A university laboratory that develops a self-healing elastomer needs a table-top soft robotic hand to show the material at work. The presenter makes gestures with it, lets it hold a light ball, cuts a digit, heals it and inflates it again. It is a right hand of adult size, with four fingers and a thumb on a fixed wrist, forearm and stand. Air drives each digit on its own.

The digits must be made of the laboratory's elastomer. It comes as pourable resin or cast sheet, from 50 to 95 Shore A, and bonds to itself when faces are pressed together at 90 °C. A cut digit must come out with hand tools, and the laboratory wants to stock few kinds of spare.

The controller is a separate box with five lines of 4 mm tube, 2.5 mm bore. It gives 110 kPa and vacuum to -40 kPa, has a relief valve at 120 kPa, and vents all lines on a stop. The grip may be lost then.

The maker is a small prototype workshop. One technician assembles by hand, and the volume justifies dedicated tooling for one part at most.

| Target or limit | Value |
|---|---|
| Volume | 5 hands a year |
| Height at rest | at most 370 mm |
| Footprint, without air lines | at most 230 x 230 mm |
| Width across the knuckles | at most 90 mm |
| Mass without controller | at most 0.8 kg |
| Payload | 50 g ball, 65 to 80 mm across, in the hollow of the hand |
| Curl of every digit | at least 90° |
| Thumb opening back past straight | at least 20° |
| Curling speed | 360°/s |
| Proof pressure of a new digit | 180 kPa |
| Push on any fingertip, without harm or tipping | 1.3 N |
| Surroundings | indoors, 15 to 30 °C |

---

**1. What the hand has to withstand**

The ball weighs 0.05 × 9.81 = 0.49 N. The worst outside load is the 1.3 N push on the middle fingertip, about 326 mm above the table: 1.3 × 0.326 = 0.42 N·m at the stand. Inside, a digit works at 110 kPa, may see 120 kPa, and is proofed at 180 kPa. Cutting and healing make the digit a part that is taken out often.

**2. Making a digit curl on 110 kPa**

Motors and tendons could bend a rubber finger, but a cut would then prove little. Inflation tests the healed material itself, so the digit is its own actuator.

The simplest form is a smooth tube with one stiff side. With a 16 x 1.5 mm top wall, 13 mm from the middle of that side, a 90° curl over 80 mm stretches the wall by 1.57 × 13 / 80 = 26%. At about 2.5 MPa for soft rubber this takes 0.26 × 2.5 × 24 × 13 = 200 N·mm. A 12 x 11 mm chamber gives only 0.11 × 132 × 6.75 = 98 N·mm. The smooth tube loses.

So the soft side gets eight ribs at 10 mm pitch, parted by grooves 2 mm wide and 9.5 mm deep. The walls facing each groove are 1.5 mm thick. They bulge and push each other apart instead of stretching one long skin. The body is about 55 Shore A, and the 2.5 mm strip on the gripping side about 92, so that the strip hardly lengthens. It also helps to straighten the vented digit.

Its tip swings about a point some 26 mm beyond the first groove. Held straight at 110 kPa, a digit should deliver about 45 N·mm about that point, falling to 32 at 30° and 10 at 90°. These are estimates to be tested. If the thumb carried the ball alone, 50 mm from its first groove, it would need 0.49 × (50 - 26) = 12 N·mm.

A 1.5 mm high passage under the grooves links the chambers and leaves room to draw them down with vacuum, which opens the thumb backward.

**3. One digit for five places**

A special thumb would need a second mould and a second spare. All five digits are therefore the same casting, 16 mm wide, 15 mm deep and 80 mm long beyond the root. The knuckle limit sets the width: the index and middle roots are only about 3 mm apart at their closest. Digits 20 mm wide would overlap there.

The ribbed body is cast with its chambers open toward the strip, so a comb-shaped core pulls straight out. The strip is cut from sheet and bonded on at 90 °C. Its side seams are 2 mm wide and carry 0.11 × 12 / 4 = 0.33 MPa at working pressure. Bonding is done off the hand, because the printed plastic softens well below 90 °C.

**4. Holding rubber without choking it**

Roots pushed in from above would need a clamp or glue. Instead, each finger is laid into the palm from the back, and the thumb from below. Two ridges in the socket enter notches in the solid root. The notches are staggered by 3 mm, so a digit goes in one way round only. A cover presses a small rubber pad on the root and removes the play.

Under air a rib is expected to grow 2 mm deeper and 0.4 mm on each flank. The sockets therefore flare by 1 mm a side from the first groove on, and the thumb cover stands 2.4 mm clear of the first rib.

The air inlet is a brass barbed stem cast into the thick root, where the rubber hardly stretches.

**5. A palm that opens at the back**

Palm, covers, forearm and collar are printed in PLA. It suits 30 °C, as it softens only near 60 °C, and five sets a year pay for no moulds. The thumb leans 41° from upright on a mound, facing the fingers across a hollow for the ball.

The back cover has four M2 screws, all well below the knuckles. The web between the index and middle sockets is only 3 to 5 mm wide, too narrow for a 3 mm insert hole with sound walls. Two slanting hooks, one on each side of the middle finger, hold the top edge instead. The screw holes are slotted by 0.6 mm, so the cover slides down until the hooks bear.

**6. A forearm that opens for the tubes**

A one-piece forearm would mean threading five tubes blind. Two shells let them be laid down an open back. The front shell stands on the collar and carries the palm on two rails; the rear shell goes on after the tubes. Its foot tabs are forks that slide round screws already in place.

The fingertip push puts 1.3 × 197 = 256 N·mm on the wrist screws. Two pairs, 9 mm apart, take 256 / (2 × 9) = 14 N each. An M3 screw at 0.12 N·m clamps with about 0.12 / (0.2 × 0.003) = 200 N, so friction of 0.2 holds 40 N when new. PLA creeps under a screw, and 14 N needs 70 N of clamp; what is left after months has to be measured. Bosses on the tabs nearly fill the sliding play, so that the screws clamp a solid stack. Both shells are printed lying down, with layers along the forearm.

**7. Air through the collar**

Threads cut in printed plastic would wear and leak. Five M5 brass sleeves sit in hexagonal holes, bonded with epoxy, with a push-in fitting at each end. The wall is 9.6 mm thick and the sleeve 10 mm long, so the outer fitting seals on brass. The collar is open underneath, which gives access to the inner fittings. The tubes turn upward at 20 mm radius.

The narrowest bore is the stem's, 1.8 mm. Filling 6.1 cm³ of chambers to 110 kPa in a third of a second takes about 20 cm³/s of free air, or 8 m/s through that bore before the rubber swells. One 4 mm line per digit is enough on that count.

**8. A stand that does not tip**

The hand weighs about 0.66 kg, or 6.5 N. On a 200 mm board, with the centre of mass within 5 mm of the middle, it resists at least 6.5 × 0.095 = 0.62 N·m against the push's 0.42. A 120 mm board would give at most 0.39. A 5 mm steel plate of 200 mm would weigh 1.57 kg and break the mass limit. An 8 mm MDF board weighs about 240 g.

**Making**

- Finger bodies: cast in one two-part mould, the only dedicated tool.
- Strips: cut flat from cast sheet.
- Collar, shells, palm and covers: filament printed in PLA, with brass heat-set inserts in collar and palm.
- Board: routed MDF, painted, edges taped.
- Bought: stems, sleeves, fittings, tubes, inserts, screws, washers and edge tape.

**Assembly and service**

1. Cast the bodies round their stems, bond the strips and proof each digit at 180 kPa.
2. Melt in the inserts; bond the sleeves with their inner fittings into the collar, then add the outer fittings.
3. Stand the front shell on the collar with its foot screws loose.
4. Push the tubes on the stems, lay the digits in, and slide the palm onto the rails.
5. Lead the tubes down and plug them in from below, upper row first.
6. Fit the rear shell, tighten the screws, then fit both covers and the board.

To change a finger, undo the four back cover screws, slide the cover up and back to free its hooks, lift the finger out and pull off its tube. The thumb takes three screws.

**Check against the brief**

| Target | Verdict |
|---|---|
| Volume, tooling | met: one mould |
| Adult size | met: 332 - 139 = 193 mm from wrist to fingertip; men average about 190 |
| Height | met: 332 mm, limit 370 |
| Footprint | met: 201 x 201 mm over the tape, limit 230 x 230 |
| Knuckles | met: 80 mm, limit 90 |
| Mass | 0.66 kg estimated; to be weighed |
| Ball, 50 g | to be tested; thumb force estimated at 0.8 to 1.1 N |
| Curl | to be tested; 110° for the thumb and 120° for the fingers expected |
| Thumb back | to be tested; 28° expected at -30 kPa |
| Speed | to be tested |
| Proof pressure | to be tested; ballooning expected near 240 kPa, but near 140 / 0.73 = 190 in a soft casting |
| Cut, heal, inflate again | to be tested: a healed digit may see 120 kPa |
| Fingertip push | no tipping, by calculation; harm to be tested |
| Spares, hand tools | met: one kind of digit |
| Surroundings | met for the PLA; digits to be tested at 15 and 30 °C |

**Weak spots**

- A curl of 100° needs about 90 kPa. A softer digit would need less, but would be weaker or closer to ballooning.
- A casting 5 Shore A soft that has also relaxed by 27% with use may balloon near 140 kPa, not far above the relief valve. This is still open: bodies must be checked for hardness before bonding, and relaxation measured to set when a digit is retired.
- The rubber creeps, so a curl is held for 30 s at most and then drawn back by vacuum. The laboratory has yet to say whether that is long enough for the ball.
- The thumb stands too far from the fingers for a rated fingertip pinch.
- The back cover's hooks are loaded across their print layers, at an estimated 5 MPa.

design.py (build123d, millimetres) builds the pieces and their assembly, and ends with product, the parts list, where each made piece names the folder of its shop programs. Its other words: bodies: what moves as one, the first standing still; joins: how the copies of a body hold; joints: a tree, each at 0 in the pose drawn; couples: gears, screws, belts and cables; cables: drawn only; order: each copy with the way it comes from, and how far; show: about six seconds of the product at work; tube: a soft hose that may be pinched shut; flexes: a piece that bends as the hinge; in_place: wound, tied or threaded where it sits; yearly: how many are made in a year; spec: the ratings, loads, sizes and flows of such a product; drives: what moves each axis; tools: tool points with their payload. Part 1 of 2:

FILE: design.py
"""Soft pneumatic hand: five ribbed rubber digits on a printed palm and forearm, standing on a board.

+x points out of the palm, +y toward the thumb, z up. Each digit has an air line of its own.
"""

import functools
import math

from build123d import *


# Board
BOARD = 200
BOARD_T = 8
BOARD_HOLE = 2  # small hole in each corner of the white field
BOARD_HOLE_AT = 79
TAPE_T = 0.3
TAPE_TOP = 18
TAPE_UNDER = 23  # rest of a 50 mm tape
DECK = TAPE_T + BOARD_T

# Collar: z from its underside
COLLAR_BACK, COLLAR_FRONT = -34.5, 29
COLLAR_W = 73
COLLAR_R = 21
COLLAR_H = 39
COLLAR_LINE_Z, COLLAR_LINE = 15, 0.2  # fine level line round it
COLLAR_WALL = 5
PORT_FACE = 30
PORT_FACE_W = 54
PORT_WALL = 9.6  # thinner than the sleeves are long, so that the fittings seal on brass
PORT_Y, PORT_RISE, PORT_Z = 20, 11.5, 20  # four corners about the centre port
PORT_BOND = 0.1  # epoxy round each sleeve
PORT_ROOM = 12.2  # clears an inner fitting's corners
LIP_W, LIP_H = 46, 3  # a lip enters each shell
EAR_L, EAR_T, EAR_H = 11, 8.5, 12  # carries a foot screw's insert
BASE_BOSS, BASE_BOSS_H, BASE_HOLE_L = 9, 11.5, 9.5
BASE_SCREWS = [(x, y) for x in (-15, 12) for y in (-31.5, 31.5)]

# Forearm: z from the top of the collar
FOREARM_H = 91.5
WRIST_BACK, WRIST_FRONT = COLLAR_BACK, -9
WRIST_W = 54
WRIST_R = 1.5
SEAM = -14
SEAM_GAP = 0.3
WRIST_GAP = 0.5  # the front shell alone seats the palm; the rear shell ends this far under the shoulder and the back cover
SHELL_WALL = 2.5
TAB_T = 2  # each shell reaches under the other with two tabs
TAB_ROOT, TAB_RAMP = 6, 3
TAB_NOSE = 3  # length of the lead-ins on the tabs' ends and inside the rear shell's flanks
FOOT_TAB_END, FOOT_TAB_H = 3.5, 13
WRIST_TAB_END, WRIST_TAB_H = -27.5, 23
RAIL_Z, RAIL_L, RAIL_W, RAIL_H = FOREARM_H - 20, 16, 3.6, 1.2  # on each wrist tab; the palm's tongue slides onto it
RAIL_PLAY = 0.2  # the tongue's grooves are this much wider on each side, so that the palm can lift 0.5
PLAY = 0.3  # at each face of printed pieces that slide together
TAB_BOSS, TAB_BOSS_RAMP = 7, 1.5  # round each screw; it fills the play on both faces of the tab, so that the screw clamps a solid stack
WRIST_PLAY, FOOT_PLAY = 0.05, 0.2  # left in each stack for sliding it together; the flanks give more easily at the foot
WRIST_HOLE, FOOT_HOLE = 4, 3.6  # for M3, wide enough for the scatter of the prints; washers cover those at the wrist
TAB_SLOT = 0.8  # the wrist tabs' holes are this much longer upright, and bear on the inserts at their sides
CORE_INSET = SHELL_WALL + TAB_T + 2 * PLAY  # flanks of the collar's ears and the palm's tongue
FOOT_SCREW = (-2.5, 7)  # x, z
WRIST_SCREW_X = -22
WRIST_SCREW_Z = (FOREARM_H - 5, FOREARM_H - 14)
SIDE_LEAN = math.atan((COLLAR_W - WRIST_W) / 2 / FOREARM_H)
FRONT_LEAN = math.atan((COLLAR_FRONT - WRIST_FRONT) / FOREARM_H)
FOOT_Z = DECK + COLLAR_H
WRIST_Z = FOOT_Z + FOREARM_H

# Palm: z from the wrist
PALM_BACK = -31
NECK_H = 17.5
LITTLE_SIDE = [(-40.5, 51), (-44.5, 86.5)]  # y, z: arc from the neck to the knuckle
KNUCKLE_TOP = (1, 106)
THUMB_SIDE = 35.5
THUMB_SIDE_Z = (45, 99.5)  # its straight stretch
SCOOP = [(-10.5, 108), (-9.2, 91), (-4.4, 78.4), (5.4, 68.6), (19, 63), (32, 61.8), (46, 62.2)]  # x, z: top of the mound
HOLLOW = [(-9.6, -48), (-8.4, -30), (-5, -16), (1.5, -5), (11, 2.6), (25, 6.9), (46, 7.9)]  # x, y: its inner wall
HEEL = [(WRIST_FRONT, 10), (-7.3, 15), (-2.5, 17.8)]  # x, z: arc from the wrist into the mound's underside
HEEL_SLOPE = 12
MOUND_R = 4
MOUND_TIP = 40
KNUCKLE_R = 2.5
EDGE_CHAMFER, EDGE_RUN_OUT = 2.5, 8
PALM_WALL = 3
ROOM_TOP = [(-36, 62), (0, 81), (30, 76)]  # y, z: tube room under the sockets
DUCT_W = 28
DUCT_FLARE = (14, 30)  # z where it starts and ends
TONGUE_L = 24
COMB_Z, COMB_T, COMB_H, COMB_SLOT = 44, 3, 12, 6  # rib that keeps the tubes apart
THUMB_DUCT = [(-16, 3), (-13, 10), (-10, 18), (-3, 22.5), (8, 25), (18.5, 38.5), (5, 49.5), (-14.5, 35), (-16, 35)]  # x, z
THUMB_DUCT_Y = (9, 25)
COVER_T = 3.5
COVER_CHAMFER = (4, 2.5)  # wide, deep
COVER_SEAT, COVER_SPOT = 4.6, 0.5
COVER_SLOT = 0.6  # the back cover's holes are this much longer upright, so that it slides down until its hooks bear
COVER_SCREWS = [(31, 61), (-37.5, 61), (21.5, 10), (-21.5, 10)]  # y, z
COVER_BOSS = 7.5
HOOKS = [(16.1, 2), (-3.6, 3)]  # y, width: they hold the cover's top down on both sides of the middle finger
HOOK_Z, HOOK_L, HOOK_DEEP = 96, 7, 3.5  # each slants down into the palm at 45 degrees
HOOK_R = 0.5  # in each hook's throat
HOOK_SLOT_W, HOOK_LAND = 11, 1.5  # the land clears the throat
THUMB_COVER_T = 2.5
THUMB_COVER_END, THUMB_COVER_TIP = -45.5, 7.3  # along the thumb from its first groove
THUMB_COVER_R = 7
THUMB_BOSS = 1  # the thumb lies this far inside its cover, whose boss reaches into the socket and presses the root
THUMB_COVER_Y = 0  # its inner corner is clipped here, and lies against a stop on the palm
THUMB_SCREWS = [(32.5, -2.5), (10.5, -4.5), (31.5, -27.5)]  # y, and along the thumb from its first groove

# Digit: z along it from the first groove, x toward the gripping face, depths from that face
RIBS = 8
PITCH = 10
DIGIT_L = RIBS * PITCH
DIGIT_W = 16
DIGIT_D = 15
STRIP_T = 2.5
GROOVE_W = 2
GROOVE_FLOOR = 5.5
RIB_R = 2.8
RIB_EDGE = 1.6
FACING_WALL = 1.5  # of the grooves, sides and floor
CROWN_WALL, TIP_WALL = 1.5, 2
FLANK_WALL = 2  # also the width of the seam
CHANNEL_W, CHANNEL_H = 4, 2  # from the inlet to the first chamber
ROOT_L = 20
ROOT_PRESS = 0.1  # the socket's ridges grip the rubber lightly: what they displace bulges against the cover
SQUEEZE, PAD_AT, PAD_L, PAD_W = 0.5, -13, 2, 4  # pad on the root that the cover presses
NOTCHES = {-1: -14, 1: -11}  # side: place; staggered, so that the socket's ridges take a digit one way round only
NOTCH_W, NOTCH_DEEP = 6, 1.5
INLET_DEPTH = 8
PLENUM_L, PLENUM_DEPTH = 3, 10.5  # the stem opens into it
# Sockets and covers grip the solid root only, and curve away at the first groove: under air a rib grows 2 deeper and 0.4 on each flank
MOUTH_AT, MOUTH_L = -GROOVE_W / 2, 3
FLANK_ROOM, CROWN_ROOM = 1, 2.4
LITTLE_ROOM = 0.5  # the back cover reaches only the rounded foot of the little finger's first rib
MOUTH_R = 0.6  # on the thumb cover's lip, and on the socket's edge at the thumb's pad
SOCKET_FLOOR = PALM_BACK + DIGIT_D
FINGERS = {"Index": (26, 107.5, -3), "Middle": (5, 112.5, 6), "Ring": (-16.5, 106, 13), "Little": (-35.5, 92.5, 20)}  # y, z, splay
THUMB_AT, THUMB_LEAN = (21.5, 21.5, 68), 41
THUMB_DEPTH = DIGIT_D + THUMB_BOSS  # of its socket
DIGITS = ["Thumb", *FINGERS]

# Air lines
TUBE_D, TUBE_BORE = 4, 2.5
BARB_D, BARB_TIP, BARB_L, BARB_BORE = 3.2, 2.4, 7, 1.8
STEM_FLANGE, STEM_FLANGE_T = 6, 1.5
STEM_SLOT = 8
YOKE_AT, YOKE_L, YOKE_W = STEM_FLANGE_T + PLAY, 3, 4.8  # the slot narrows behind the flange and takes a pull on the tube
PORT_THREAD, PORT_PITCH = 5, 0.8  # M5
SLEEVE_HEX, SLEEVE_L = 8, 10
FITTING_HEX, FITTING_HEX_H = 10, 5.5
FITTING_D, FITTING_H = 9.8, 14.5
FITTING_THREAD_L = 4
FITTING_INSERT = 15  # how far a tube goes in, from the ring's face
RING_D, RING_T, RING_LIFT = 9.6, 1.2, 1
RING_SLEEVE, RING_SLEEVE_L = 6, 4.5
FITTING_L = FITTING_H + RING_LIFT + RING_T
SLEEVE_X = PORT_FACE - PORT_WALL  # it goes in until the inner fitting meets the wall
PORTS = {"Thumb": (1, 1), "Index": (1, -1), "Middle": (0, 0), "Ring": (-1, -1), "Little": (-1, 1)}  # column, row
WRIST_LANES = {"Thumb": (-19, 11), "Index": (-24, 7.5), "Middle": (-23, 2), "Ring": (-24, -3.5), "Little": (-22, -9)}  # x, y
COMB_LANES = {"Index": 16, "Middle": 5, "Ring": -5, "Little": -16}  # y
TUBE_BEND = 20
RISER_X = {1: -26.5, 0: -25, -1: -25}  # where a tube turns up behind its port, by row
RISER_LEAN = (-26, 10, 48)  # x, y, z: the lower tubes lean inward to pass the upper ones
THUMB_LANE = (-8, 15, 26)  # in the heel of the mound
OUTER_TUBES = {  # x, y, z on their way to the controller
    "Thumb": [(62, 23, 41), (97, 43, 40), (132, 70, 35), (180, 101, 29)],
    "Index": [(72, 23, 17), (101, 35, 16), (136, 58, 15), (182, 102, 16)],
    "Middle": [(69, 5, 28), (103, 22, 27), (136, 48, 25), (181, 92, 24)],
    "Ring": [(65, -20, 16), (112, -4, 16), (157, 39, 19), (181, 84, 22)],
    "Little": [(62, -15, 40), (101, 27, 40), (128, 53, 39), (182, 71, 33)]}

# Screws: ISO 7045 M2 on the covers, ISO 4762 M3 on the forearm, ISO 10642 M3 under the board
CLEAR = {2: 2.4, 3: 3.4}
SCREW_L = {2: 6, 3: 10}
BOARD_SCREW_L = 16
INSERT_L = {2: 3, 3: 5.7}
INSERT_HOLE = {2: 3, 3: 4}  # as the inserts' sheet asks; their knurls are larger, and melt in
INSERT_HOLE_L = {2: 4.5, 3: 6.7}
LEAD_IN = 0.3
WASHER_D, WASHER_BORE, WASHER_T = 7, 3.2, 0.5
SINK_HEAD, SINK_D, SINK_KEY = 6.72, 7, 2  # head of ISO 10642 M3, its countersink and its key
SUNK = (SINK_D - SINK_HEAD) / 2
PAN_D, PAN_H = 4, 1.6
CAP_HEAD_D, CAP_HEAD_H = 5.5, 3
CAP_KEY = 2.5

UP = (Align.CENTER, Align.CENTER, Align.MIN)
DOWN = (Align.CENTER, Align.CENTER, Align.MAX)


# ---------------------------------------------------------------- places

def digit_place(name):
    """A digit's frame in the palm."""
    if name == "Thumb":
        lean = math.radians(THUMB_LEAN)
        return Plane(THUMB_AT, (-math.cos(lean), 0, math.sin(lean)), (math.sin(lean), 0, math.cos(lean))).location
    y, z, splay = FINGERS[name]
    return Pos(SOCKET_FLOOR, y, z) * Rot(splay, 0, 0)


def side_screw(x, z, side, depth=0.0):
    """A screw's seat on the forearm's leaning flank, or that far under it."""
    normal = Vector(0, side * math.cos(SIDE_LEAN), math.sin(SIDE_LEAN))
    return Plane(Vector(x, side * (COLLAR_W / 2 - z * math.tan(SIDE_LEAN)), z) - normal * depth, (1, 0, 0), normal).location


def foot_screws(depth=0.0):
    return [side_screw(*FOOT_SCREW, side, depth) for side in (-1, 1)]


def wrist_screws(depth=0.0):
    return [side_screw(WRIST_SCREW_X, z, side, depth) for side in (-1, 1) for z in WRIST_SCREW_Z]


def cover_screws(out=0.0):
    return [Pos(PALM_BACK - out, y, z) * Rot(0, -90, 0) for y, z in COVER_SCREWS]


def thumb_screws(out=0.0):
    return [digit_place("Thumb") * Pos(-THUMB_DEPTH - out, THUMB_AT[1] - y, s) * Rot(0, -90, 0) for y, s in THUMB_SCREWS]


def port(name, x=SLEEVE_X + SLEEVE_L):
    """The seat of the fitting on a sleeve's outer end, or that place on its axis."""
    column, row = PORTS[name]
    return Pos(x, column * PORT_Y, PORT_Z + row * PORT_RISE) * Rot(0, 90, 0)


def inner_port(name):
    """The seat of the fitting on a sleeve's inner end."""
    return port(name, SLEEVE_X) * Rot(180, 0, 0)


def base_screws(z=0.0):
    return [Pos(x, y, z) * Rot(180, 0, 0) for x, y in BASE_SCREWS]


STEM_IN_ROOT = Pos(-INLET_DEPTH, 0, -ROOT_L)


def stem_place(name):
    return digit_place(name) * STEM_IN_ROOT


def insert_holes(places, d, length=None):
    """Blind holes for heat-set inserts, each with a lead-in."""
    with BuildPart() as holes:
        with Locations(*places):
            Cylinder(INSERT_HOLE[d] / 2, length or INSERT_HOLE_L[d], align=DOWN)
            Cone(INSERT_HOLE[d] / 2, INSERT_HOLE[d] / 2 + LEAD_IN, LEAD_IN, align=DOWN)
    return holes.part


# ---------------------------------------------------------------- board

def make_board():
    with BuildPart() as board:
        Box(BOARD, BOARD, BOARD_T, align=UP)
        with GridLocations(2 * BOARD_HOLE_AT, 2 * BOARD_HOLE_AT, 2, 2):
            Hole(BOARD_HOLE / 2)
        with Locations(*base_screws()):
            CounterSinkHole(CLEAR[3] / 2, SINK_D / 2, counter_sink_angle=90)
    return board.part


def make_edge_tape():
    """One length, wrapped round the +x edge and mitred at both ends."""
    edge = BOARD / 2
    with BuildPart() as tape:
        with BuildSketch(Plane.XZ) as wrap:
            Polygon((edge - TAPE_UNDER, -TAPE_T), (edge + TAPE_T, -TAPE_T), (edge + TAPE_T, BOARD_T + TAPE_T), (edge - TAPE_TOP, BOARD_T + TAPE_T),
                    (edge - TAPE_TOP, BOARD_T), (edge, BOARD_T), (edge, 0), (edge - TAPE_UNDER, 0), align=None)
            fillet(wrap.vertices().group_by(Axis.X)[-1], TAPE_T)
        extrude(amount=BOARD, both=True)
        with BuildSketch():
            Polygon((0, 0), (BOARD, -BOARD), (BOARD, BOARD), align=None)
        extrude(amount=2 * BOARD_T, both=True, mode=Mode.INTERSECT)
    return tape.part


# ---------------------------------------------------------------- collar and forearm

def forearm_section(z, inset):
    """The forearm's outline at height z, that far inside its skin."""
    share = z / FOREARM_H
    foot, wrist = (COLLAR_BACK, COLLAR_FRONT, COLLAR_W, COLLAR_R), (WRIST_BACK, WRIST_FRONT, WRIST_W, WRIST_R)
    back, front, width, radius = (a + (b - a) * share for a, b in zip(foot, wrist))
    with BuildSketch(Plane.XY.offset(z)) as outline:
        with Locations(((back + front) / 2, 0)):
            RectangleRounded(front - back - 2 * inset, width - 2 * inset, max(radius - inset, PLAY))
    return outline.sketch


def forearm_loft(inset=0.0):
    with BuildPart() as forearm:
        loft([forearm_section(0, inset), forearm_section(FOREARM_H, inset)], ruled=True)
    return forearm.part


def flank_section(x, inset):
    """The forearm's two flat flanks seen from the front, that far inside them."""
    foot, wrist = (w / 2 - inset / math.cos(SIDE_LEAN) for w in (COLLAR_W, WRIST_W))
    with BuildSketch(Plane.YZ.offset(x)) as section:
        Polygon((-foot, 0), (foot, 0), (wrist, FOREARM_H), (-wrist, FOREARM_H), align=None)
    return section.sketch


def between_flanks(inset):
    with BuildPart() as wedge:
        extrude(flank_section(0, inset), amount=COLLAR_W, both=True)
    return wedge.part


def tabs(side, end, edge, height):
    """A pair of tabs that grow out of the front (1) or rear (-1) shell's flanks, along its upper or lower edge, and reach under the other shell."""
    start, inside = SEAM + side * TAB_ROOT, SHELL_WALL + PLAY + TAB_T
    with BuildPart() as pair:
        with BuildSketch(Plane.XZ):
            Polygon((start, edge), (end + side * TAB_NOSE, edge), (end, edge - side * 2 * LEAD_IN), (end, edge - side * height),
                    (start, edge - side * height + end - start), align=None)
        extrude(amount=COLLAR_W, both=True)
        add(forearm_loft(SHELL_WALL / 2), mode=Mode.INTERSECT)
        add(between_flanks(inside), mode=Mode.SUBTRACT)
        loft([flank_section(start, SHELL_WALL - PLAY), flank_section(start - side * TAB_RAMP, inside + PLAY)], mode=Mode.SUBTRACT)  # ramp at the root
        with BuildPart(mode=Mode.SUBTRACT):  # room for the other shell's wall
            with Locations((SEAM + side * SEAM_GAP / 2, 0, 0)):
                Box(COLLAR_W, 2 * COLLAR_W, FOREARM_H, align=(Align.MAX if side > 0 else Align.MIN, Align.CENTER, Align.MIN))
            add(between_flanks(SHELL_WALL + PLAY), mode=Mode.SUBTRACT)
    return pair.part


def tab_bosses(places, play):
    """A boss through the tab at each of these places, with a shallow lead-in on both faces."""
    crest, foot, length = TAB_BOSS / 2, TAB_BOSS / 2 + TAB_BOSS_RAMP, CORE_INSET - SHELL_WALL - play
    with BuildPart() as boss:
        with BuildSketch(Plane.XZ):
            Polygon((0, 0), (crest, 0), (foot, -PLAY), (foot, PLAY - length), (crest, -length), (0, -length), align=None)
        revolve(axis=Axis.Z)
    return [place * boss.part for place in places]


def rails(inset, length, wider=0.0):
    """A rail along the inside of each flank at the wrist, standing that far under the skin, with a lead-in at its rear end."""
    foot, crest = RAIL_W / 2 + wider + PLAY, RAIL_W / 2 + wider - RAIL_H
    with BuildPart() as rail:
        with BuildSketch(Plane.YZ):
            Polygon((-foot, PLAY), (-crest, -RAIL_H), (crest, -RAIL_H), (foot, PLAY), align=None)
        extrude(amount=length, dir=(1, 0, 0))
        chamfer(rail.edges().group_by(Axis.X)[0].sort_by(Axis.Z)[:3], LEAD_IN)
    return [side_screw(WRIST_TAB_END, RAIL_Z, side, inset) * rail.part for side in (-1, 1)]


def half_shell(side):
    with BuildPart() as shell:
        add(forearm_loft())
        add(forearm_loft(SHELL_WALL), mode=Mode.SUBTRACT)
        split(bisect_by=Plane.YZ.offset(SEAM + side * SEAM_GAP / 2), keep=Keep.TOP if side > 0 else Keep.BOTTOM)
    return shell.part


def make_rear_shell():
    """Its tabs are forks that slide in round the foot screws, so that it goes on and comes off while the front shell stands."""
    fork, mouth = FOOT_TAB_END - FOOT_SCREW[0], FOOT_HOLE / 2 + 2 * LEAD_IN
    with BuildPart() as shell:
        add(half_shell(-1))
        split(bisect_by=Plane.XY.offset(FOREARM_H - WRIST_GAP), keep=Keep.BOTTOM)
        loft([flank_section(SEAM - TAB_NOSE, SHELL_WALL), flank_section(SEAM, SHELL_WALL - LEAD_IN)], mode=Mode.SUBTRACT)  # lead-in
        add(tabs(-1, FOOT_TAB_END, 0, FOOT_TAB_H))
        add(tab_bosses(foot_screws(SHELL_WALL + FOOT_PLAY), FOOT_PLAY))
        with Locations(*wrist_screws()):
            Cylinder(WRIST_HOLE / 2, 2 * CORE_INSET + 1, mode=Mode.SUBTRACT)
        with BuildSketch(*foot_screws()):
            SlotCenterPoint((fork, 0), (0, 0), FOOT_HOLE)
            Polygon((fork - mouth, 0), (fork, -mouth), (fork, mouth), align=None)
        extrude(amount=-CORE_INSET - 1, mode=Mode.SUBTRACT)
    return shell.part


FRONT_FACE = Plane((COLLAR_FRONT, 0, 0), (0, 1, 0), (-math.cos(FRONT_LEAN), 0, -math.sin(FRONT_LEAN))).location


def make_front_shell():
    """Stands on the collar by the two foot screws, and carries the palm on its rails. Its sloping front lies on z = 0."""
    flat = FRONT_FACE.inverse()
    with BuildPart() as shell:
        add(flat * half_shell(1))
        add(flat * tabs(1, WRIST_TAB_END, FOREARM_H, WRIST_TAB_H))
        add([flat * boss for boss in tab_bosses(wrist_screws(SHELL_WALL), WRIST_PLAY)])
        add([flat * rail for rail in rails(CORE_INSET - PLAY, RAIL_L)])
        with Locations(*[flat * place for place in foot_screws()]):
            Cylinder(FOOT_HOLE / 2, 2 * CORE_INSET + 1, mode=Mode.SUBTRACT)
        with BuildSketch(*[flat * place for place in wrist_screws()]):
            SlotCenterToCenter(TAB_SLOT, CLEAR[3], rotation=90)
        extrude(amount=-CORE_INSET - 1, mode=Mode.SUBTRACT)
    return shell.part


def collar_outline(inset=0.0):
    with BuildSketch() as outline:
        add(forearm_section(0, inset))
        with Locations((PORT_FACE - inset, 0)):
            Rectangle(COLLAR_R, PORT_FACE_W - 2 * inset, align=(Align.MAX, Align.CENTER))
    return outline.sketch


def make_collar():
    """Open underneath, where the inner fittings are plugged and released with the board off"""
    top = Pos(0, 0, COLLAR_H)
    with BuildPart() as lips:
        Box(2 * COLLAR_W, LIP_W, LIP_H, align=UP)
        add(forearm_loft(SHELL_WALL + PLAY), mode=Mode.INTERSECT)
    with BuildPart() as ears:
        with Locations((FOOT_SCREW[0], 0, 0)):
            Box(EAR_L, COLLAR_W, EAR_H, align=UP)
        add(between_flanks(CORE_INSET), mode=Mode.INTERSECT)
        chamfer(ears.edges().group_by(Axis.X)[0] + ears.edges().group_by(Axis.X)[-1] - ears.edges().filter_by(Axis.Y), 2 * LEAD_IN)
    ear_inside = COLLAR_W / 2 - CORE_INSET - EAR_T - 1
    with BuildPart() as room:
        extrude(forearm_section(0, COLLAR_WALL), amount=COLLAR_H + EAR_H)
        with Locations((SLEEVE_X, 0, 0)):
            Box(PORT_WALL, COLLAR_W, COLLAR_H, align=(Align.MIN, Align.CENTER, Align.MIN), mode=Mode.SUBTRACT)
        with BuildSketch(Plane.YZ.offset(FOOT_SCREW[0])):  # a corbel carries each ear
            Polygon((ear_inside, COLLAR_H), (COLLAR_W / 2, COLLAR_H - COLLAR_W / 2 + ear_inside),
                    (COLLAR_W / 2, 2 * COLLAR_H), (ear_inside, 2 * COLLAR_H), align=None)
            mirror(about=Plane.YZ)
        extrude(amount=EAR_L / 2, both=True, mode=Mode.SUBTRACT)
        with Locations(*BASE_SCREWS):
            Cylinder(BASE_BOSS / 2, BASE_BOSS_H, align=UP, mode=Mode.SUBTRACT)
    with BuildPart() as collar:
        extrude(collar_outline(), amount=COLLAR_H)
        with BuildSketch(Plane.XY.offset(COLLAR_LINE_Z)):
            Rectangle(BOARD, BOARD)
            add(collar_outline(COLLAR_LINE), mode=Mode.SUBTRACT)
        extrude(amount=2 * COLLAR_LINE, mode=Mode.SUBTRACT)
        add([top * lips.part, top * ears.part])
        add(room.part, mode=Mode.SUBTRACT)
        with BuildSketch(*[port(name, PORT_FACE) for name in DIGITS]):  # hexagon holes keep the sleeves from turning
            RegularPolygon(SLEEVE_HEX / 2 + PORT_BOND, 6, major_radius=False, rotation=30)
        extrude(amount=-PORT_WALL, mode=Mode.SUBTRACT)
        with BuildSketch(*[port(name, SLEEVE_X + LEAD_IN) for name in DIGITS]):
            RegularPolygon(SLEEVE_HEX / 2 + PORT_BOND, 6, major_radius=False, rotation=30)
        extrude(amount=-LEAD_IN, taper=-45, mode=Mode.SUBTRACT)
        with Locations(*[port(name, SLEEVE_X) for name in DIGITS if PORTS[name][0]]):
            Cylinder(PORT_ROOM / 2, LEAD_IN + FITTING_HEX_H, align=DOWN, mode=Mode.SUBTRACT)
        add(insert_holes([top * p for p in foot_screws(CORE_INSET)], 3), mode=Mode.SUBTRACT)
        add(insert_holes(base_screws(), 3, BASE_HOLE_L), mode=Mode.SUBTRACT)
    return collar.part


# ---------------------------------------------------------------- palm and covers

def palm_outline(x, inset=0.0, neck_inset=0.0):
    """The hand seen from its back, in the plane at x."""
    neck = WRIST_W / 2 - neck_inset
    (bulge_y, bulge_z), (knuckle_y, knuckle_z) = LITTLE_SIDE
    knuckle = (knuckle_y + inset, knuckle_z - inset / 2)
    corner, shoulder = (THUMB_SIDE - inset, THUMB_SIDE_Z[1] - inset), (THUMB_SIDE - inset, THUMB_SIDE_Z[0])
    with BuildSketch(Plane.YZ.offset(x)) as outline:
        with BuildLine():
            Polyline((neck, NECK_H), (neck, 0), (-neck, 0), (-neck, NECK_H))
            ThreePointArc((-neck, NECK_H), (bulge_y + inset, bulge_z), knuckle)
            ThreePointArc(knuckle, (KNUCKLE_TOP[0], KNUCKLE_TOP[1] - inset), corner)
            Line(corner, shoulder)
            TangentArc(shoulder, (neck, NECK_H), tangent=(0, -1))
        make_face()
    return outline.sketch


def thumb_seam(out=0.0):
    """The plane behind the thumb on which its cover lies; the normal points out of the mound."""
    return Plane(digit_place("Thumb") * Pos(-THUMB_DEPTH - out, 0, 0) * Rot(0, -90, 0))


def under_thumb(out):
    """All that lies beyond that plane, in front of the wrist."""
    with BuildPart() as beyond:
        with Locations((HEEL[-1][0], 0, 0)):
            Box(BOARD, BOARD, BOARD, align=(Align.MIN, Align.CENTER, Align.MIN))
        split(bisect_by=thumb_seam(out), keep=Keep.TOP)
    return beyond.part


@functools.cache
def hand_blank():
    """Palm, thumb mound and thumb cover as one solid, with sharp edges."""
    far = SCOOP[-1][0]
    heel_end = (far, HEEL[-1][1] + (far - HEEL[-1][0]) * math.tan(math.radians(HEEL_SLOPE)))
    with BuildPart() as blank:
        extrude(palm_outline(PALM_BACK), amount=far - PALM_BACK - 1, dir=(1, 0, 0))
        with BuildSketch(Plane.XZ.offset(BOARD / 2)):
            with BuildLine():
                Spline(*SCOOP)
                Polyline(SCOOP[-1], (far, SCOOP[0][1]), SCOOP[0])
            make_face()
        extrude(amount=BOARD, dir=(0, 1, 0), mode=Mode.SUBTRACT)
        with BuildSketch():
            with BuildLine():
                Spline(*HOLLOW)
                Polyline(HOLLOW[-1], (far, HOLLOW[0][1]), HOLLOW[0])
            make_face()
        extrude(amount=SCOOP[0][1], dir=(0, 0, 1), mode=Mode.SUBTRACT)
        with BuildSketch(Plane.XZ.offset(BOARD / 2)):
            with BuildLine():
                ThreePointArc(*HEEL)
                Polyline(HEEL[-1], heel_end, (far, 0), (WRIST_FRONT, 0), HEEL[0])
            make_face()
        extrude(amount=BOARD, dir=(0, 1, 0), mode=Mode.SUBTRACT)
        add(under_thumb(THUMB_COVER_T), mode=Mode.SUBTRACT)
    return blank.part


def edge_near(part, *points):
    return [min(part.edges(), key=lambda edge: edge.distance_to(p)) for p in points]


@functools.cache
def hand_skin():
    """The same with its edges rounded."""
    x, z = SCOOP[3]
    with BuildPart() as skin:
        add(hand_blank())
        fillet(edge_near(skin, (HEEL[-1][0] + 2 * MOUND_R, THUMB_DUCT_Y[0], NECK_H)), MOUND_R)
        fillet(edge_near(skin, (x, 0, z), (x, THUMB_SIDE, z)), MOUND_R)
        fillet(edge_near(skin, (SCOOP[0][0], *KNUCKLE_TOP)), KNUCKLE_R)
        split(bisect_by=Plane.YZ.offset(MOUND_TIP), keep=Keep.BOTTOM)
        side = Edge.make_three_point_arc(*[(WRIST_FRONT, y, z) for y, z in ((-WRIST_W / 2, NECK_H), *LITTLE_SIDE)])
        with BuildSketch(Plane(side @ 0, (1, 0, 0), side % 0)) as bevel:  # chamfer along the little finger's edge
            Polygon((-EDGE_CHAMFER - 1, -1), (EDGE_CHAMFER, -1), (EDGE_CHAMFER, 2 * EDGE_CHAMFER), align=None)
        revolve(axis=Axis(side.arc_center, (-1, 0, 0)), revolution_arc=45, mode=Mode.SUBTRACT)
        extrude(bevel.sketch, amount=2 * EDGE_RUN_OUT, dir=(EDGE_CHAMFER / 2, -EDGE_CHAMFER / 2, -EDGE_RUN_OUT), mode=Mode.SUBTRACT)
        for flank in (-1, 1):  # the forearm's round corners run on up the neck
            fillet(edge_near(skin, (WRIST_FRONT, flank * WRIST_W / 2, HEEL[0][1] / 2)), WRIST_R)
        fillet(edge_near(skin, ((PALM_BACK + WRIST_FRONT) / 2, *LITTLE_SIDE[1])), WRIST_R)
    return skin.part


def thumb_cover_room(gap=0.0):
    with BuildPart() as room:
        with Locations(digit_place("Thumb") * Pos(-THUMB_DEPTH, THUMB_AT[1] - THUMB_COVER_Y + gap, THUMB_COVER_END - gap)):
            Box(DIGIT_D, BOARD, BOARD, align=(Align.MAX, Align.MAX, Align.MIN))
    return room.part


def root_outline(length, tight=0.0):
    """A digit seen from its gripping face, with the notches of its root; its socket is that much tighter at the ridges."""
    with BuildSketch() as outline:
        with Locations((-ROOT_L, 0)):
            Rectangle(ROOT_L + length, DIGIT_W, align=(Align.MIN, Align.CENTER))
        with Locations(*[(at, side * DIGIT_W / 2) for side, at in NOTCHES.items()]):
            Rectangle(NOTCH_W + 2 * tight, 2 * (NOTCH_DEEP + tight), mode=Mode.SUBTRACT)
    return outline.sketch


GRIP_FACE = Plane((0, 0, 0), (0, 0, 1), (-1, 0, 0))  # of a digit's root; the normal points to its back


@functools.cache
def socket(depth):
    """Room for a digit's root and its stem, open toward the cover. Its mouth flares, so that the first rib swells freely."""
    flank, mouth = DIGIT_W / 2, (MOUTH_AT + MOUTH_L, DIGIT_W / 2 + FLANK_ROOM)
    with BuildPart() as room:
        with BuildSketch(GRIP_FACE):
            with BuildLine():
                TangentArc((MOUTH_AT, flank), mouth, tangent=(1, 0))
                Polyline(mouth, (2 * PITCH, mouth[1]), (2 * PITCH, 0), (MOUTH_AT, 0), (MOUTH_AT, flank))
            make_face()
            mirror(about=Plane.XZ)
            add(root_outline(MOUTH_AT, ROOT_PRESS))
        extrude(amount=depth + THUMB_COVER_T + 1)
        with BuildSketch(GRIP_FACE.offset(depth - LEAD_IN)):
            add(root_outline(2 * PITCH, ROOT_PRESS))
        extrude(amount=LEAD_IN, taper=-45)
        with BuildSketch(GRIP_FACE.offset(INLET_DEPTH - STEM_SLOT / 2)):
            with Locations((-ROOT_L, 0)):
                Rectangle(2 * BARB_L, STEM_SLOT, align=(Align.MAX, Align.CENTER))
            with Locations(*[(-ROOT_L - YOKE_AT, side * (STEM_SLOT + YOKE_W) / 4) for side in (-1, 1)]):
                Rectangle(YOKE_L, (STEM_SLOT - YOKE_W) / 2, align=(Align.MAX, Align.CENTER), mode=Mode.SUBTRACT)
        extrude(amount=DIGIT_D)
    return room.part


def crown_room(depth, clear):
    """What a cover whose inner face lies at that depth gives up, to stand so far clear of a digit's first rib. It curves away at both ends."""
    start, floor = (-depth, MOUTH_AT), -DIGIT_D - clear
    low, lip, end = (floor, MOUTH_AT + MOUTH_L), (floor, THUMB_COVER_TIP - MOUTH_R), (floor - MOUTH_R, THUMB_COVER_TIP)
    with BuildPart() as room:
        with BuildSketch(Plane.XZ):
            with BuildLine():
                TangentArc(start, low, tangent=(0, 1))
                Line(low, lip)
                TangentArc(lip, end, tangent=(0, 1))
                Polyline(end, (end[0], PITCH), (0, PITCH), (0, MOUTH_AT), start)
            make_face()
        extrude(amount=DIGIT_W / 2 + FLANK_ROOM, both=True)
    return room.part


def hook_view(play=0.0):
    """A hook of the back cover seen from the side, or its slot with that play above and behind it. Its lower face bears on the palm."""
    deep, top = HOOK_DEEP + play, HOOK_Z + HOOK_L + play
    land = [(PALM_BACK, HOOK_Z - HOOK_LAND), (PALM_BACK + HOOK_LAND, HOOK_Z - HOOK_LAND)] if play else [(PALM_BACK, HOOK_Z)]
    with BuildSketch() as view:
        Polygon(*land, (PALM_BACK + deep, HOOK_Z - deep), (PALM_BACK + deep, top - deep), (PALM_BACK, top), align=None)
    return view.sketch


def make_palm():
    with BuildPart() as tongue:
        with Locations((PALM_BACK, 0, 0)):
            Box(WRIST_FRONT - PALM_BACK - SHELL_WALL - 2 * PLAY, WRIST_W, TONGUE_L, align=(Align.MIN, Align.CENTER, Align.MAX))
        add(Pos(0, 0, -FOREARM_H) * between_flanks(CORE_INSET), mode=Mode.INTERSECT)
        chamfer(tongue.faces().sort_by(Axis.Z)[0].edges(), 2 * LEAD_IN)
        add([Pos(-LEAD_IN - PLAY, 0, -FOREARM_H) * rail for rail in rails(CORE_INSET, 2 * RAIL_L, RAIL_PLAY)], mode=Mode.SUBTRACT)
    with BuildPart() as room:  # the tubes' room, open toward the back cover
        with BuildSketch(Plane.YZ.offset(PALM_BACK)):
            add(Plane.YZ.offset(PALM_BACK).to_local_coords(palm_outline(PALM_BACK, PALM_WALL, PALM_WALL)))
            Polygon((-DUCT_W / 2, DUCT_FLARE[0]), (-THUMB_SIDE, DUCT_FLARE[1]), (-2 * THUMB_SIDE, ROOM_TOP[0][1]), *ROOM_TOP,
                    (THUMB_SIDE, DUCT_FLARE[1]), (DUCT_W / 2, DUCT_FLARE[0]), align=None, mode=Mode.INTERSECT)
            with Locations((0, -TONGUE_L)):
                Rectangle(DUCT_W, TONGUE_L + DUCT_FLARE[1], align=(Align.CENTER, Align.MIN))
            with Locations(*COVER_SCREWS):
                Circle(COVER_BOSS / 2, mode=Mode.SUBTRACT)
            with Locations(*[(y + math.copysign(COVER_BOSS / 2, y), z) for y, z in COVER_SCREWS]):  # each boss runs into the side wall
                Rectangle(COVER_BOSS, COVER_BOSS, mode=Mode.SUBTRACT)
        extrude(amount=DIGIT_D)
        with BuildPart(mode=Mode.SUBTRACT):  # comb
            with Locations((SOCKET_FLOOR, 0, COMB_Z)):
                Box(COMB_H, 2 * WRIST_W, COMB_T, align=(Align.MAX, Align.CENTER, Align.CENTER))
            with Locations(*[(SOCKET_FLOOR, y, COMB_Z) for y in COMB_LANES.values()]):
                Box(COMB_H, COMB_SLOT, COMB_T, align=(Align.MAX, Align.CENTER, Align.CENTER), mode=Mode.SUBTRACT)
    with BuildPart() as palm:
        add(hand_skin())
        add(thumb_cover_room(PLAY), mode=Mode.SUBTRACT)
        add(tongue.part)
        add(room.part, mode=Mode.SUBTRACT)
        add([digit_place(name) * socket(THUMB_DEPTH if name == "Thumb" else DIGIT_D) for name in DIGITS], mode=Mode.SUBTRACT)
        fillet(edge_near(palm, (digit_place("Thumb") * Pos(1, 0, -PITCH / 2)).position), MOUTH_R)
        with BuildSketch(*[Plane.XZ.offset(-y) for y, _ in HOOKS]):
            add(hook_view(2 * PLAY))
        extrude(amount=HOOK_SLOT_W / 2, both=True, mode=Mode.SUBTRACT)
        with BuildSketch(Plane.XZ.offset(-THUMB_DUCT_Y[0])):
            Polygon(*THUMB_DUCT, align=None)
        extrude(amount=THUMB_DUCT_Y[1] - THUMB_DUCT_Y[0], dir=(0, 1, 0), mode=Mode.SUBTRACT)
        add(insert_holes(cover_screws() + thumb_screws(), 2), mode=Mode.SUBTRACT)
        add(insert_holes([Pos(0, 0, -FOREARM_H) * p for p in wrist_screws(CORE_INSET)], 3), mode=Mode.SUBTRACT)
    return palm.part


def make_back_cover():
    """Its hooks draw it onto the finger roots as it is pushed down and in; the screws then keep it from sliding back."""
    wide, deep = COVER_CHAMFER
    face = PALM_BACK - COVER_T
    with BuildPart() as cover:
        loft([palm_outline(PALM_BACK), palm_outline(face + deep), palm_outline(face, wide, WRIST_R)], ruled=True)
        with BuildSketch(*cover_screws(COVER_T - COVER_SPOT)) as seats:
            SlotCenterToCenter(COVER_SLOT, COVER_SEAT)
        extrude(amount=COVER_SPOT - COVER_T)
        extrude(seats.sketch, amount=COVER_T, mode=Mode.SUBTRACT)
        with BuildSketch(*cover_screws()):
            SlotCenterToCenter(COVER_SLOT, CLEAR[2])
        extrude(amount=COVER_T, mode=Mode.SUBTRACT)
        add(digit_place("Little") * crown_room(DIGIT_D, LITTLE_ROOM), mode=Mode.SUBTRACT)
        for y, width in HOOKS:
            with BuildSketch(Plane.XZ.offset(-y)):
                add(hook_view())
            extrude(amount=width / 2, both=True)
        fillet(edge_near(cover, *[(PALM_BACK, y, HOOK_Z) for y, _ in HOOKS]), HOOK_R)
    return cover.part


def make_thumb_cover():
    """Cut from the mound's underside; its inner face lies on z = 0."""
    flat = thumb_seam().location.inverse()
    with BuildPart() as cover:
        add(flat * hand_skin())
        add(flat * thumb_cover_room(), mode=Mode.INTERSECT)
        with BuildSketch():  # blunts the corners of its tip
            Rectangle(BOARD, BOARD, align=(Align.MAX, Align.CENTER))
            with Locations((THUMB_COVER_TIP, 0)):
                RectangleRounded(DIGIT_L, 2 * (THUMB_SIDE - THUMB_AT[1] + PLAY), THUMB_COVER_R, align=(Align.MAX, Align.CENTER))
        extrude(amount=DIGIT_D, both=True, mode=Mode.INTERSECT)
        add(flat * digit_place("Thumb") * crown_room(THUMB_DEPTH, CROWN_ROOM), mode=Mode.SUBTRACT)
        with Locations((PLAY - ROOT_L, 0, 0)):  # boss, between the socket's ridges
            Box(ROOT_L + MOUTH_AT - RIB_R, DIGIT_W - 2 * (NOTCH_DEEP + ROOT_PRESS + PLAY), THUMB_BOSS, align=(Align.MIN, Align.CENTER, Align.MAX))
        chamfer(cover.faces().sort_by(Axis.Z)[0].edges(), LEAD_IN)
        with Locations(*[flat * place for place in thumb_screws(THUMB_COVER_T)]):
            CounterBoreHole(CLEAR[2] / 2, COVER_SEAT / 2, COVER_SPOT)
    return cover.part


# ---------------------------------------------------------------- digits


def groove_view(wall=0.0):
    """The grooves seen from the side, or with a wall of that thickness round them."""
    with BuildSketch() as view:
        with Locations(*[(-GROOVE_FLOOR - DIGIT_D, rib * PITCH) for rib in range(RIBS)]):
            SlotOverall(2 * (DIGIT_D + wall), GROOVE_W + 2 * wall)
    return view.sketch


def air_room():
    """A chamber in each rib, all linked under the grooves, and the way to them from the stem; open toward the strip"""
    first, inlet = GROOVE_W / 2 + FACING_WALL, BARB_L - ROOT_L
    with BuildPart() as room:
        with BuildSketch(Plane.XZ) as chambers:
            with Locations((-STRIP_T, first)):
                Rectangle(DIGIT_D - STRIP_T - CROWN_WALL, DIGIT_L - TIP_WALL - first, align=(Align.MAX, Align.MIN))
            add(groove_view(FACING_WALL), mode=Mode.SUBTRACT)
            fillet(chambers.vertices().group_by(Axis.X)[0], RIB_R - FACING_WALL)
        extrude(amount=DIGIT_W / 2 - FLANK_WALL, both=True)
        with BuildSketch(Plane.XZ):
            with Locations((-STRIP_T, inlet)):
                Rectangle(CHANNEL_H, first - inlet, align=(Align.MAX, Align.MIN))
                Rectangle(PLENUM_DEPTH - STRIP_T, PLENUM_L, align=(Align.MAX, Align.MIN))
            add(groove_view(FACING_WALL), mode=Mode.SUBTRACT)
        extrude(amount=CHANNEL_W / 2, both=True)
    return room.part


@functools.cache
def ribbed_skin():
    """The outside of a digit's stretching side: eight ribs on a thick root."""
    with BuildPart() as skin:
        with BuildSketch(Plane.XZ) as ribs:
            with Locations((-STRIP_T, -ROOT_L)):
                Rectangle(DIGIT_D - STRIP_T, ROOT_L + DIGIT_L, align=(Align.MAX, Align.MIN))
            add(groove_view(), mode=Mode.SUBTRACT)
            fillet(ribs.vertices().group_by(Axis.X)[0].sort_by(Axis.Y)[1:], RIB_R)
        extrude(amount=DIGIT_W / 2, both=True)
        fillet(edge_near(skin, *[(-DIGIT_D, side * DIGIT_W / 2, PAD_AT) for side in (-1, 1)]), RIB_EDGE)  # runs on over all ribs
        with Locations((-DIGIT_D, 0, PAD_AT)):
            Box(2 * SQUEEZE, PAD_W, PAD_L)
        with BuildSketch(GRIP_FACE):
            add(root_outline(DIGIT_L + 1))
        extrude(amount=DIGIT_D + 1, mode=Mode.INTERSECT)
    return skin.part


def make_finger_body():
    """Cast round the barbs of its stem, so that the inlet is bonded and stands under no stretch"""
    with BuildPart() as body:
        add(ribbed_skin())
        add(air_room(), mode=Mode.SUBTRACT)
        add(STEM_IN_ROOT * make_stem(bore=0), mode=Mode.SUBTRACT)
    return body.part


def make_finger_strip():
    """The side that doesn't stretch, and the spring that straightens the digit."""
    with BuildPart() as strip:
        with BuildSketch(GRIP_FACE):
            add(root_outline(DIGIT_L))
        extrude(amount=STRIP_T)
        fillet(strip.edges().filter_by(Axis.X).group_by(Axis.Z)[-1], RIB_EDGE)  # flush with the body's tip
    return strip.part


# ---------------------------------------------------------------- bought parts

def barb_profile(z, way, bore):
    """Two barbs from z outward, as (radius, z) corners."""
    step = way * BARB_L / 3
    return [(TUBE_BORE / 2, z), (TUBE_BORE / 2, z + step), (BARB_D / 2, z + step), (TUBE_BORE / 2, z + 2 * step), (BARB_D / 2, z + 2 * step),
            (BARB_TIP / 2, z + 3 * step), (bore / 2, z + 3 * step)]


def make_stem(bore=BARB_BORE):
    """Barbed connector for 4 x 2.5 tube; the flange lies against the root at z = 0."""
    with BuildPart() as stem:
        with BuildSketch(Plane.XZ):
            Polygon(*barb_profile(-STEM_FLANGE_T, -1, bore)[::-1], (STEM_FLANGE / 2, -STEM_FLANGE_T), (STEM_FLANGE / 2, 0),
                    *barb_profile(0, 1, bore), align=None)
        revolve(axis=Axis.Z)
    return stem.part


def make_port_sleeve():
    """Hexagon standoff M5 x 10, tapped right through"""
    with BuildPart() as sleeve:
        Cylinder(0.59 * SLEEVE_HEX, SLEEVE_L, align=UP)
        chamfer(sleeve.edges().filter_by(GeomType.CIRCLE), 0.08 * SLEEVE_HEX)  # turned ends, which cut the hexagon's corners
        with BuildSketch():
            RegularPolygon(SLEEVE_HEX / 2, 6, major_radius=False, rotation=30)
        extrude(amount=SLEEVE_L, mode=Mode.INTERSECT)
        Cylinder(PORT_THREAD / 2, SLEEVE_L, align=UP, mode=Mode.SUBTRACT)
    return sleeve.part


def make_fitting_body():
    """Push-in fitting for 4 mm tube, M5 x 0.8; the hexagon bears at z = 0, and has its own sealing ring there."""
    with BuildPart() as body:
        with BuildSketch():
            RegularPolygon(FITTING_HEX / 2, 6, major_radius=False)
        extrude(amount=FITTING_HEX_H)
        with BuildPart(mode=Mode.INTERSECT):  # corners turned off
            Cylinder(FITTING_HEX * 0.58, FITTING_HEX_H, align=UP)
            chamfer(edges().filter_by(GeomType.CIRCLE), FITTING_HEX * 0.075)
        Cylinder(FITTING_D / 2, FITTING_H, align=UP)
        chamfer(body.faces().sort_by(Axis.Z)[-1].edges(), 0.4)
        add(shank(PORT_THREAD, FITTING_THREAD_L))
        Hole(TUBE_BORE / 2)
        with Locations((0, 0, FITTING_H)):
            Cylinder(TUBE_D / 2 + 0.1, FITTING_INSERT - RING_LIFT - RING_T, align=DOWN, mode=Mode.SUBTRACT)  # the tube stops here
            Cylinder(RING_SLEEVE / 2, RING_SLEEVE_L + 1, align=DOWN, mode=Mode.SUBTRACT)
    return body.part


def make_fitting_ring():
    with BuildPart() as ring:
        with Locations((0, 0, FITTING_H + RING_LIFT)):
            Cylinder(RING_D / 2, RING_T, align=UP)
            chamfer(ring.edges().filter_by(GeomType.CIRCLE), 0.3)
            Cylinder(RING_SLEEVE / 2 - 0.05, RING_SLEEVE_L + RING_LIFT, align=DOWN)
        Hole(TUBE_D / 2 + 0.1, 2 * FITTING_H)
    return ring.part

def tube_path(name):
    """From a digit's stem through comb, wrist and forearm to the stop in its inner fitting."""
    start, free = ((ON_WRIST * stem_place(name) * Pos(0, 0, -STEM_FLANGE_T - along)).position for along in (0, BARB_L + TUBE_D))
    end = (ON_BOARD * inner_port(name) * Pos(0, 0, FITTING_L - FITTING_INSERT)).position
    (x, y), (column, row) = WRIST_LANES[name], PORTS[name]
    lane = THUMB_LANE if name == "Thumb" else (SOCKET_FLOOR - INLET_DEPTH, COMB_LANES[name], COMB_Z)
    duct = [(ON_WRIST * Pos(p)).position for p in (lane, (x, y, DUCT_FLARE[0] / 2), (x, y, -TONGUE_L - TUBE_D))]
    lean = [(RISER_LEAN[0], column * RISER_LEAN[1], DECK + RISER_LEAN[2])] if row < 0 else []
    with BuildLine() as path:
        FilletPolyline(start, free, *duct, *lean, (RISER_X[row], end.Y, end.Z), end, radius=TUBE_BEND)
    return Wire(path.edges()), Plane(start, z_dir=free - start)


def inner_tube(name):
    path, start = tube_path(name)
    with BuildPart() as tube:
        for d, mode in ((TUBE_D, Mode.ADD), (TUBE_BORE, Mode.SUBTRACT)):
            with BuildSketch(start):
                Circle(d / 2)
            sweep(path=path, mode=mode)
    return tube.part


def shank(d, length):
    with BuildPart() as part:
        Cylinder(d / 2, length, align=DOWN)
        chamfer(part.faces().sort_by(Axis.Z)[0].edges(), 0.12 * d)
    return part.part


def make_cover_screw():
    """ISO 7045 M2 x 6"""
    with BuildPart() as screw:
        Cylinder(PAN_D / 2, PAN_H, align=UP)
        fillet(screw.faces().sort_by(Axis.Z)[-1].edges(), 0.9)
        add(shank(2, SCREW_L[2]))
        with BuildSketch(Plane.XY.offset(PAN_H)):  # cross recess
            Rectangle(2, 0.5)
            Rectangle(0.5, 2)
        extrude(amount=-1, mode=Mode.SUBTRACT)
    return screw.part


def make_shell_screw():
    """ISO 4762 M3 x 10"""
    with BuildPart() as screw:
        Cylinder(CAP_HEAD_D / 2, CAP_HEAD_H, align=UP)
        chamfer(screw.faces().sort_by(Axis.Z)[-1].edges(), 0.3)
        add(shank(3, SCREW_L[3]))
        with BuildSketch(Plane.XY.offset(CAP_HEAD_H)):
            RegularPolygon(CAP_KEY / 2, 6, major_radius=False)
        extrude(amount=-1.8, mode=Mode.SUBTRACT)
    return screw.part


def make_board_screw():
    """ISO 10642 M3 x 16"""
    with BuildPart() as screw:
        Cone(3 / 2, SINK_HEAD / 2, (SINK_HEAD - 3) / 2, align=DOWN)
        add(shank(3, BOARD_SCREW_L))
        with BuildSketch():
            RegularPolygon(SINK_KEY / 2, 6, major_radius=False)
        extrude(amount=-1.2, mode=Mode.SUBTRACT)
    return screw.part


def make_washer():
    """ISO 7089 M3"""
    with BuildPart() as washer:
        Cylinder(WASHER_D / 2, WASHER_T, align=UP)
        Hole(WASHER_BORE / 2)
    return washer.part


def insert(d):
    """Brass heat-set insert."""
    with BuildPart() as part:
        Cylinder(INSERT_HOLE[d] / 2, INSERT_L[d], align=DOWN)
        Hole(d / 2)
    return part.part


# ---------------------------------------------------------------- assembly

ON_BOARD, ON_COLLAR, ON_WRIST = Pos(0, 0, DECK), Pos(0, 0, FOOT_Z), Pos(0, 0, WRIST_Z)
ROOTS = {name: ON_WRIST * digit_place(name) for name in DIGITS}

if __name__ == "__main__":
    tape, finger_body, finger_strip, stem = make_edge_tape(), make_finger_body(), make_finger_strip(), make_stem()
    sleeve, fitting, ring = make_port_sleeve(), make_fitting_body(), make_fitting_ring()
    cover_screw, shell_screw, washer = make_cover_screw(), make_shell_screw(), make_washer()
    board_screw, insert_m2, insert_m3 = make_board_screw(), insert(2), insert(3)
    assembly = Compound(children=[
        Pos(0, 0, TAPE_T) * make_board(),  # Board-1
        *[Pos(0, 0, TAPE_T) * Rot(0, 0, 90 * k) * tape for k in range(4)],  # Edge tape
        ON_BOARD * make_collar(),  # Collar-1
        ON_COLLAR * make_rear_shell(),  # Rear shell-1
        ON_COLLAR * FRONT_FACE * make_front_shell(),  # Front shell-1
        ON_WRIST * make_palm(),  # Palm-1
        ON_WRIST * make_back_cover(),  # Back cover-1
        ON_WRIST * thumb_seam().location * make_thumb_cover(),  # Thumb cover-1
        *[ROOTS[name] * finger_body for name in DIGITS],  # Finger body
        *[ROOTS[name] * finger_strip for name in DIGITS],  # Finger strip
        *[ON_WRIST * stem_place(name) * stem for name in DIGITS],  # Stem
        inner_tube("Thumb"),  # Thumb tube-1
        inner_tube("Index"),  # Index tube-1
        inner_tube("Middle"),  # Middle tube-1
        inner_tube("Ring"),  # Ring tube-1
        inner_tube("Little"),  # Little tube-1
        *[ON_BOARD * port(name, SLEEVE_X) * sleeve for name in DIGITS],  # Port sleeve
        *[ON_BOARD * seat(name) * fitting for seat in (port, inner_port) for name in DIGITS],  # Push-in fitting
        *[ON_BOARD * seat(name) * ring for seat in (port, inner_port) for name in DIGITS],  # Release ring
        *[ON_WRIST * place * insert_m2 for place in cover_screws() + thumb_screws()],  # Insert M2
        *[ON_COLLAR * place * insert_m3 for place in wrist_screws(CORE_INSET) + foot_screws(CORE_INSET)],  # Insert M3
        *[place * insert_m3 for place in base_screws(DECK)],  # Insert M3
        *[ON_WRIST * place * cover_screw for place in cover_screws(COVER_T - COVER_SPOT) + thumb_screws(THUMB_COVER_T - COVER_SPOT)],  # Cover screw
        *[ON_COLLAR * place * washer for place in wrist_screws()],  # Washer
        *[ON_COLLAR * place * shell_screw for place in wrist_screws(-WASHER_T) + foot_screws()],  # Shell screw
        *[place * board_screw for place in base_screws(TAPE_T + SUNK)],  # Board screw
    ])


# ---------------------------------------------------------------- product

NUMBER = {name: k + 1 for k, name in enumerate(DIGITS)}
BODY = {name: f"Finger body-{k}" for name, k in NUMBER.items()}
STRIP = {name: f"Finger strip-{k}" for name, k in NUMBER.items()}
TUBE = {name: f"{name} tube-1" for name in DIGITS}
# Degrees at the tip, from straight. A free digit curls 30 at 0.3 bar, 65 at 0.6, 100 at 0.9 and 120 at 1.1; vacuum draws it back, 19 at
# -0.2 bar and 28 at -0.3. Vented it stands straight, but for the 5 degrees that the leaning thumb sags
CURL = {"Thumb": (-28, 110), "Index": (0, 120), "Middle": (0, 120), "Ring": (0, 120), "Little": (-16, 120)}
PIVOT = (26, 0)  # length and depth of the point about which a curling digit's tip swings; it bends along its whole length
AIR_BAR = 1.2  # the relief valve's setting: a free digit then stands at 135 degrees. It balloons at 2.4 bar, or 1.4 if 5 Shore A soft and relaxed by 27%
PROOF_BAR = 1.8  # what chambers and seams must bear unharmed, the digit free and not yet fitted
# N m from a digit held straight, at 1.1 bar and at the relief valve's setting; its tip then presses with 0.9 and 1 N. Curling spends
# the air: at 1.1 bar 0.032 N m is left at 30 degrees, 0.02 at 60, 0.01 at 90 and none at 120
RATED, PEAK = 0.045, 0.052
GRASP_AT = 50  # along the thumb, where the ball that the hand holds bears on it
TIP_LOAD = 1.3  # N, a push on a fingertip that digit, root and cover must bear unharmed: the digit gives way to it, and springs back


def copies(piece, first, last):
    return [f"{piece}-{k}" for k in range(first, last + 1)]


def on_digit(name, s, depth):
    return tuple((ROOTS[name] * Pos(-depth, 0, s)).position)


def way(place, direction=(0, 0, 1)):
    return tuple((place * Pos(*direction)).position - place.position)


def curl(name):
    return {"type": "hinge", "on": "frame", "at": on_digit(name, *PIVOT), "axis": way(ROOTS[name], (0, 1, 0)), "range": CURL[name]}


def printed(folder):
    return {"folder": folder, "material": "PLA", "finish": "white plastic"}


def each(piece, places, travel):
    return [{"put": [f"{piece}-{k}"], "from": way(place), "travel": travel} for k, place in places]


def port_thread(male, start, end):
    return {"male": male, "d": PORT_THREAD, "pitch": PORT_PITCH, "from": [0, 0, start], "to": [0, 0, end]}


def fitting_parts(k):
    return [f"Push-in fitting-{k}", f"Release ring-{k}"]


AMBER, DARK = "#cf3c06 rubber", "#3a0d14 rubber"
FITTING = "push-in pneumatic fitting M5, 4 mm tube, straight, long hexagon, 10 bar"
THUMB_OUT = way(thumb_screws()[0])

product = {
    "name": "Soft pneumatic robot hand",
    "yearly": 5,
    "pieces": {
        "Board": {"folder": "board", "material": "MDF", "finish": "#fdfdf8 paint"},
        "Edge tape": {"bought": "black self-adhesive cloth tape 50 x 0.3, cut to length", "material": "fabric", "finish": "#0e0e12 cloth", "grams": 3},
        **{name: printed(name.lower().replace(" ", "_")) for name in ("Collar", "Rear shell", "Front shell", "Palm", "Back cover", "Thumb cover")},
        "Finger body": {"folder": "finger_body", "material": "rubber", "finish": AMBER},
        "Finger strip": {"folder": "finger_strip", "material": "rubber", "finish": DARK},
        "Stem": {"bought": "barbed straight connector for 4 x 2.5 tube, brass", "material": "brass", "finish": "brass", "grams": 0.8},
        **{f"{name} tube": {"bought": "polyurethane air tube 4 x 2.5, cut to length", "material": "TPU", "finish": "grey plastic",
                            "tube": TUBE_D, "grams": 2} for name in DIGITS},
        "Port sleeve": {"bought": f"hexagon standoff M5 x {SLEEVE_L}, female-female, {SLEEVE_HEX} across flats, brass", "material": "brass", "finish": "brass",
                        "grams": 3.4, "threads": [port_thread(False, end, SLEEVE_L / 2) for end in (0, SLEEVE_L)]},
        "Push-in fitting": {"bought": FITTING, "material": "brass", "finish": "nickel", "grams": 7.6, "threads": [port_thread(True, 0, -FITTING_THREAD_L)]},
        "Release ring": {"bought": FITTING, "material": "pom", "finish": "black plastic", "grams": 0.2},
        **{f"Insert M{d}": {"bought": f"INSERT M{d}x{length}"} for d, length in INSERT_L.items()},
        "Cover screw": {"bought": f"ISO7045 M2x{SCREW_L[2]}", "finish": "zinc steel"},
        "Shell screw": {"bought": f"ISO4762 M3x{SCREW_L[3]}", "finish": "zinc steel"},
        "Board screw": {"bought": f"ISO10642 M3x{BOARD_SCREW_L}", "finish": "zinc steel"},
        "Washer": {"bought": "ISO7089 M3", "finish": "zinc steel"},
    },
    "bodies": {"frame": ["Board-1"],
               **{f"{name.lower()} ribs": [BODY[name]] for name in DIGITS},
               **{f"{name.lower()} pad": [STRIP[name]] for name in DIGITS}},
    "joints": [joint for name in DIGITS for joint in (
        {"name": name.lower(), "moves": f"{name.lower()} ribs", "flexes": BODY[name], **curl(name)},
        {"name": f"{name.lower()} strip", "moves": f"{name.lower()} pad", "flexes": STRIP[name], **curl(name)})],
    "couples": [{"follows": f"{name.lower()} strip", "drive": name.lower(), "ratio": 1, "between": [STRIP[name], BODY[name]]} for name in DIGITS],
    "joins": [
        *[[tape, "Board-1", "glue"] for tape in copies("Edge tape", 1, 4)],  # by its own adhesive
        *[[insert_, "Palm-1", "press"] for insert_ in copies("Insert M2", 1, 7) + copies("Insert M3", 1, 4)],
        *[[insert_, "Collar-1", "press"] for insert_ in copies("Insert M3", 5, 10)],
        # "Weld" is healing: the faces are pressed together at 90 C and bond without glue
        # Each inner tube's lower end is held and sealed by the grab ring and O-ring inside its fitting
        *[join for name, k in NUMBER.items() for join in (
            [STRIP[name], BODY[name], "weld"], [BODY[name], "Palm-1", "press"], [STRIP[name], "Palm-1", "press"],
            [BODY[name], f"Stem-{k}", "overmould"], [f"Stem-{k}", TUBE[name], "press"], [f"Port sleeve-{k}", "Collar-1", "glue"])],
    ],
    "drives": [{"joint": name.lower(), "by": [f"Stem-{k}", BODY[name]], "rated": RATED, "peak": PEAK, "speed": 360} for name, k in NUMBER.items()],
    # The payload is a ball 65 to 80 across, in the hollow of the hand. The thumb, at 0.9 bar, presses it up and toward the knuckles with
    # 0.8 to 1.1 N; index and middle finger, at 1.1 bar, wrap over it with 0.3 to 0.8 N together. That holds twice the payload, or the
    # payload at a friction of 0.5. The hand is not rated for a pinch between its fingertips
    "tools": [{"on": STRIP["Thumb"], "at": on_digit("Thumb", GRASP_AT, 0), "payload_kg": 0.05}],
    # Supply: oil-free air regulated to 1.1 bar and vacuum to -0.4 bar, from the pumps of a controller in a box of its own. There each line
    # has a pressure sensor and valves on 24 V (0.1 A each) that fill it, draw it down, shut it, and vent it without power. Each line's
    # highest pressure is set where its own digit reaches the end of its range. A curl is held for 30 s at most, and vacuum then draws
    # out what the rubber has crept. A relief valve opens at 1.2 bar. The stop button cuts the 24 V: all lines vent, and the grip goes
    # with the air.
    # Seen from the palm side, the upper right port feeds the thumb, the lower right the index, the centre the middle finger,
    # the lower left the ring finger and the upper left the little finger. The hand itself has no electric part.
    "cables": [{"d": TUBE_D, "finish": "#8a8d90 plastic", "through": [
        ["frame", tuple((ON_BOARD * port(name) * Pos(0, 0, FITTING_L - FITTING_INSERT)).position), [1, 0, 0]],
        ["frame", tuple((ON_BOARD * port(name) * Pos(0, 0, FITTING_L + TUBE_D / 2)).position), [1, 0, 0]],
        *[["frame", p, tuple((Vector(q) - Vector(o)).normalized())] for o, p, q in zip(route, route[1:], route[2:] + route[-1:])]]}
        for name, route in OUTER_TUBES.items()],
